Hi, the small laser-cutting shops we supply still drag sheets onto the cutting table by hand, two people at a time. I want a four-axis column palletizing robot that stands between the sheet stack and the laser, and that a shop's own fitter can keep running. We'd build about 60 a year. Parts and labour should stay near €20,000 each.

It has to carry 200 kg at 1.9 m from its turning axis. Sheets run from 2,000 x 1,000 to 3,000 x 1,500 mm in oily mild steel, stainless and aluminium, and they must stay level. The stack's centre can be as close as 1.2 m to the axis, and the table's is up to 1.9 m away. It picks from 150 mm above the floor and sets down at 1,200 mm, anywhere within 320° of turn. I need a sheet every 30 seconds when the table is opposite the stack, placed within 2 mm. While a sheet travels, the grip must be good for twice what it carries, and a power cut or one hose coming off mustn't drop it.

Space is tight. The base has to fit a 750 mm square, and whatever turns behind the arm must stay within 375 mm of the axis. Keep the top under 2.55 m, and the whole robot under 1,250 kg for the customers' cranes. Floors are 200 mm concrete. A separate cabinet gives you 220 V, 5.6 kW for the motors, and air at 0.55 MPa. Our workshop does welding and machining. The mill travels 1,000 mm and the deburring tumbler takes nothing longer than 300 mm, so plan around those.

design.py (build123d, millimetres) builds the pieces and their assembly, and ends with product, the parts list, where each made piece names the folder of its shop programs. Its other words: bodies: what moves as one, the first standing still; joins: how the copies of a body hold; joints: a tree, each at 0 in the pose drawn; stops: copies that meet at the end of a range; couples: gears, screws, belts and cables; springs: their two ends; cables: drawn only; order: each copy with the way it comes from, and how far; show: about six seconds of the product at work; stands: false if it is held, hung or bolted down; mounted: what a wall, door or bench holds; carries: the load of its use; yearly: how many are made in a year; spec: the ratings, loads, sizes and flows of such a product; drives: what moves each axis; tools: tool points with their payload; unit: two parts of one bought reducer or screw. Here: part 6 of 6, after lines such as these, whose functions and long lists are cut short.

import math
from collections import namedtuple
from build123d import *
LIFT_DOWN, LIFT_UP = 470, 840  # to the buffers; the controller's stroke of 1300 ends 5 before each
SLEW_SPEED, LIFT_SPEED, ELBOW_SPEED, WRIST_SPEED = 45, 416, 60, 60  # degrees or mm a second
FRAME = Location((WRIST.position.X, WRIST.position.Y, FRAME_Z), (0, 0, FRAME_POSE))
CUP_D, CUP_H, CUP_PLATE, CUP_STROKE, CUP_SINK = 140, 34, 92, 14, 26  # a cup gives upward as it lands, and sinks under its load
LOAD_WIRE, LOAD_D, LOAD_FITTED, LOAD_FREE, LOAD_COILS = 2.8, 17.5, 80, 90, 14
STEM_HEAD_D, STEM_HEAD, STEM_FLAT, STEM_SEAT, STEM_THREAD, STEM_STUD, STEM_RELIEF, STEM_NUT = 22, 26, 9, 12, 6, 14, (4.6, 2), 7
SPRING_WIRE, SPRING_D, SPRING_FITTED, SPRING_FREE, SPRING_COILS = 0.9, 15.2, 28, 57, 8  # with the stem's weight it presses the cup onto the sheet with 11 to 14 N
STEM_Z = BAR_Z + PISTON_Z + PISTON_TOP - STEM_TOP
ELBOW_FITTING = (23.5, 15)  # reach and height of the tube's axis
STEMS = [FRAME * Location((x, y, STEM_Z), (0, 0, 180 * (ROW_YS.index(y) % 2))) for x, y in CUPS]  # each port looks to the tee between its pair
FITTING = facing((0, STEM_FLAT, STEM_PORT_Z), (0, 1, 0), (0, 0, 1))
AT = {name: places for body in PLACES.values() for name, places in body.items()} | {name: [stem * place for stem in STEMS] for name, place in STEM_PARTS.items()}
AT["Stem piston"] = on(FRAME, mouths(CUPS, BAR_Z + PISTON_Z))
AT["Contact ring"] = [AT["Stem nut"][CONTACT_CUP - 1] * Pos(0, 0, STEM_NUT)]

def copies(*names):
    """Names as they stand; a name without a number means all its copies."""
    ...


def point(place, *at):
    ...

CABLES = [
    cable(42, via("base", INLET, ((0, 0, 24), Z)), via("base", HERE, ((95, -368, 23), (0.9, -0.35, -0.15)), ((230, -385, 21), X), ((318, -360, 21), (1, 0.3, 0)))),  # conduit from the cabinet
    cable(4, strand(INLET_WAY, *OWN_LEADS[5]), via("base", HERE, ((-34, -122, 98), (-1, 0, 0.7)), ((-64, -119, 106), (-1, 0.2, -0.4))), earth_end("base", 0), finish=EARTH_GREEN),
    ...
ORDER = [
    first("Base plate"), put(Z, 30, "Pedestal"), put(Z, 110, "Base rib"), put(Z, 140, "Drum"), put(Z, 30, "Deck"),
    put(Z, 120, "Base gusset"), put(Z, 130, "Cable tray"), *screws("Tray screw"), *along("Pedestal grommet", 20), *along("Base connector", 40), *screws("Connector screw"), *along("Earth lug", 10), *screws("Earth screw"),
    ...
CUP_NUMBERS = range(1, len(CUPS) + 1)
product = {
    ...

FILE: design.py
    "springs": [{"copy": f"Stem spring-{k}", "from": [f"cup {k}", point(stem, 0, 0, STEM_HEAD)], "to": ["frame", point(stem, 0, 0, STEM_HEAD + SPRING_FITTED)]} for k, stem in zip(CUP_NUMBERS, STEMS)]
    + [{"copy": f"Load spring-{k}", "from": ["frame", point(seat, 0, 0, 0)], "to": [f"hanger {k}", point(seat, 0, 0, LOAD_FITTED)]} for k, seat in zip(CUP_NUMBERS, AT["Load spring"])],
    "drives": [
        {"joint": "slew", "by": ["Slew motor case-1", "Slew motor rotor-1"], "rated": 1300, "peak": 2600, "speed": SLEW_SPEED, "brake": True},  # 6.4 N m x 300 x 0.9 gives 1700; the drive's current limit keeps it to this
        {"joint": "lift", "by": ["Lift motor case-1", "Lift motor rotor-1"], "rated": 3500, "peak": 7000, "speed": LIFT_SPEED, "brake": True},  # the gearbox's 190 N m on the sprockets; 25 m/min
        {"joint": "elbow", "by": ["Elbow motor case-1", "Elbow motor rotor-1"], "rated": 400, "peak": 1000, "speed": ELBOW_SPEED, "brake": True},  # 3.2 N m x 160 x 0.8, and 2.5 times the current
        {"joint": "wrist", "by": ["Wrist motor case-1", "Wrist motor rotor-1"], "rated": 178, "peak": 420, "speed": WRIST_SPEED, "brake": True},  # the reducer's rating; 1.9 N m x 160 x 0.7 gives 210, and twice that at peak
    ],
    "tools": [{"on": "Tool plate-1", "at": point(FRAME, 0, 0, STEM_Z - CUP_H), "payload_kg": 200}],
    "carries": [{"on": copies("Cup plate"), "newtons": 1960}],
    "cables": CABLES,
    "order": ORDER,
    "show": [
        {"move": {"lift": -LIFT_DOWN + 30}, "seconds": 1},
        {"move": {"lift": 600}, "seconds": 1.2},
        {"move": {"slew": 100, "elbow": -50, "wrist": 40}, "seconds": 1.8},
        {"move": {"lift": 100}, "seconds": 0.8},
        {"move": {"slew": 0, "lift": 0, "elbow": 0, "wrist": 0}, "seconds": 1.7},
    ],
    "stands": False,
    "mounted": ["Base plate-1"],
    "spec": {"grams": 1100000, "volts": 220, "watts": 5600,
             "flows": [{"of": "air", "bar": -0.82, "in": point(STEMS[0], 0, 0, -12), "out": point(STEMS[0] * FITTING, ELBOW_FITTING[0] - 2, 0, ELBOW_FITTING[1]), "bore": 5}]},
}
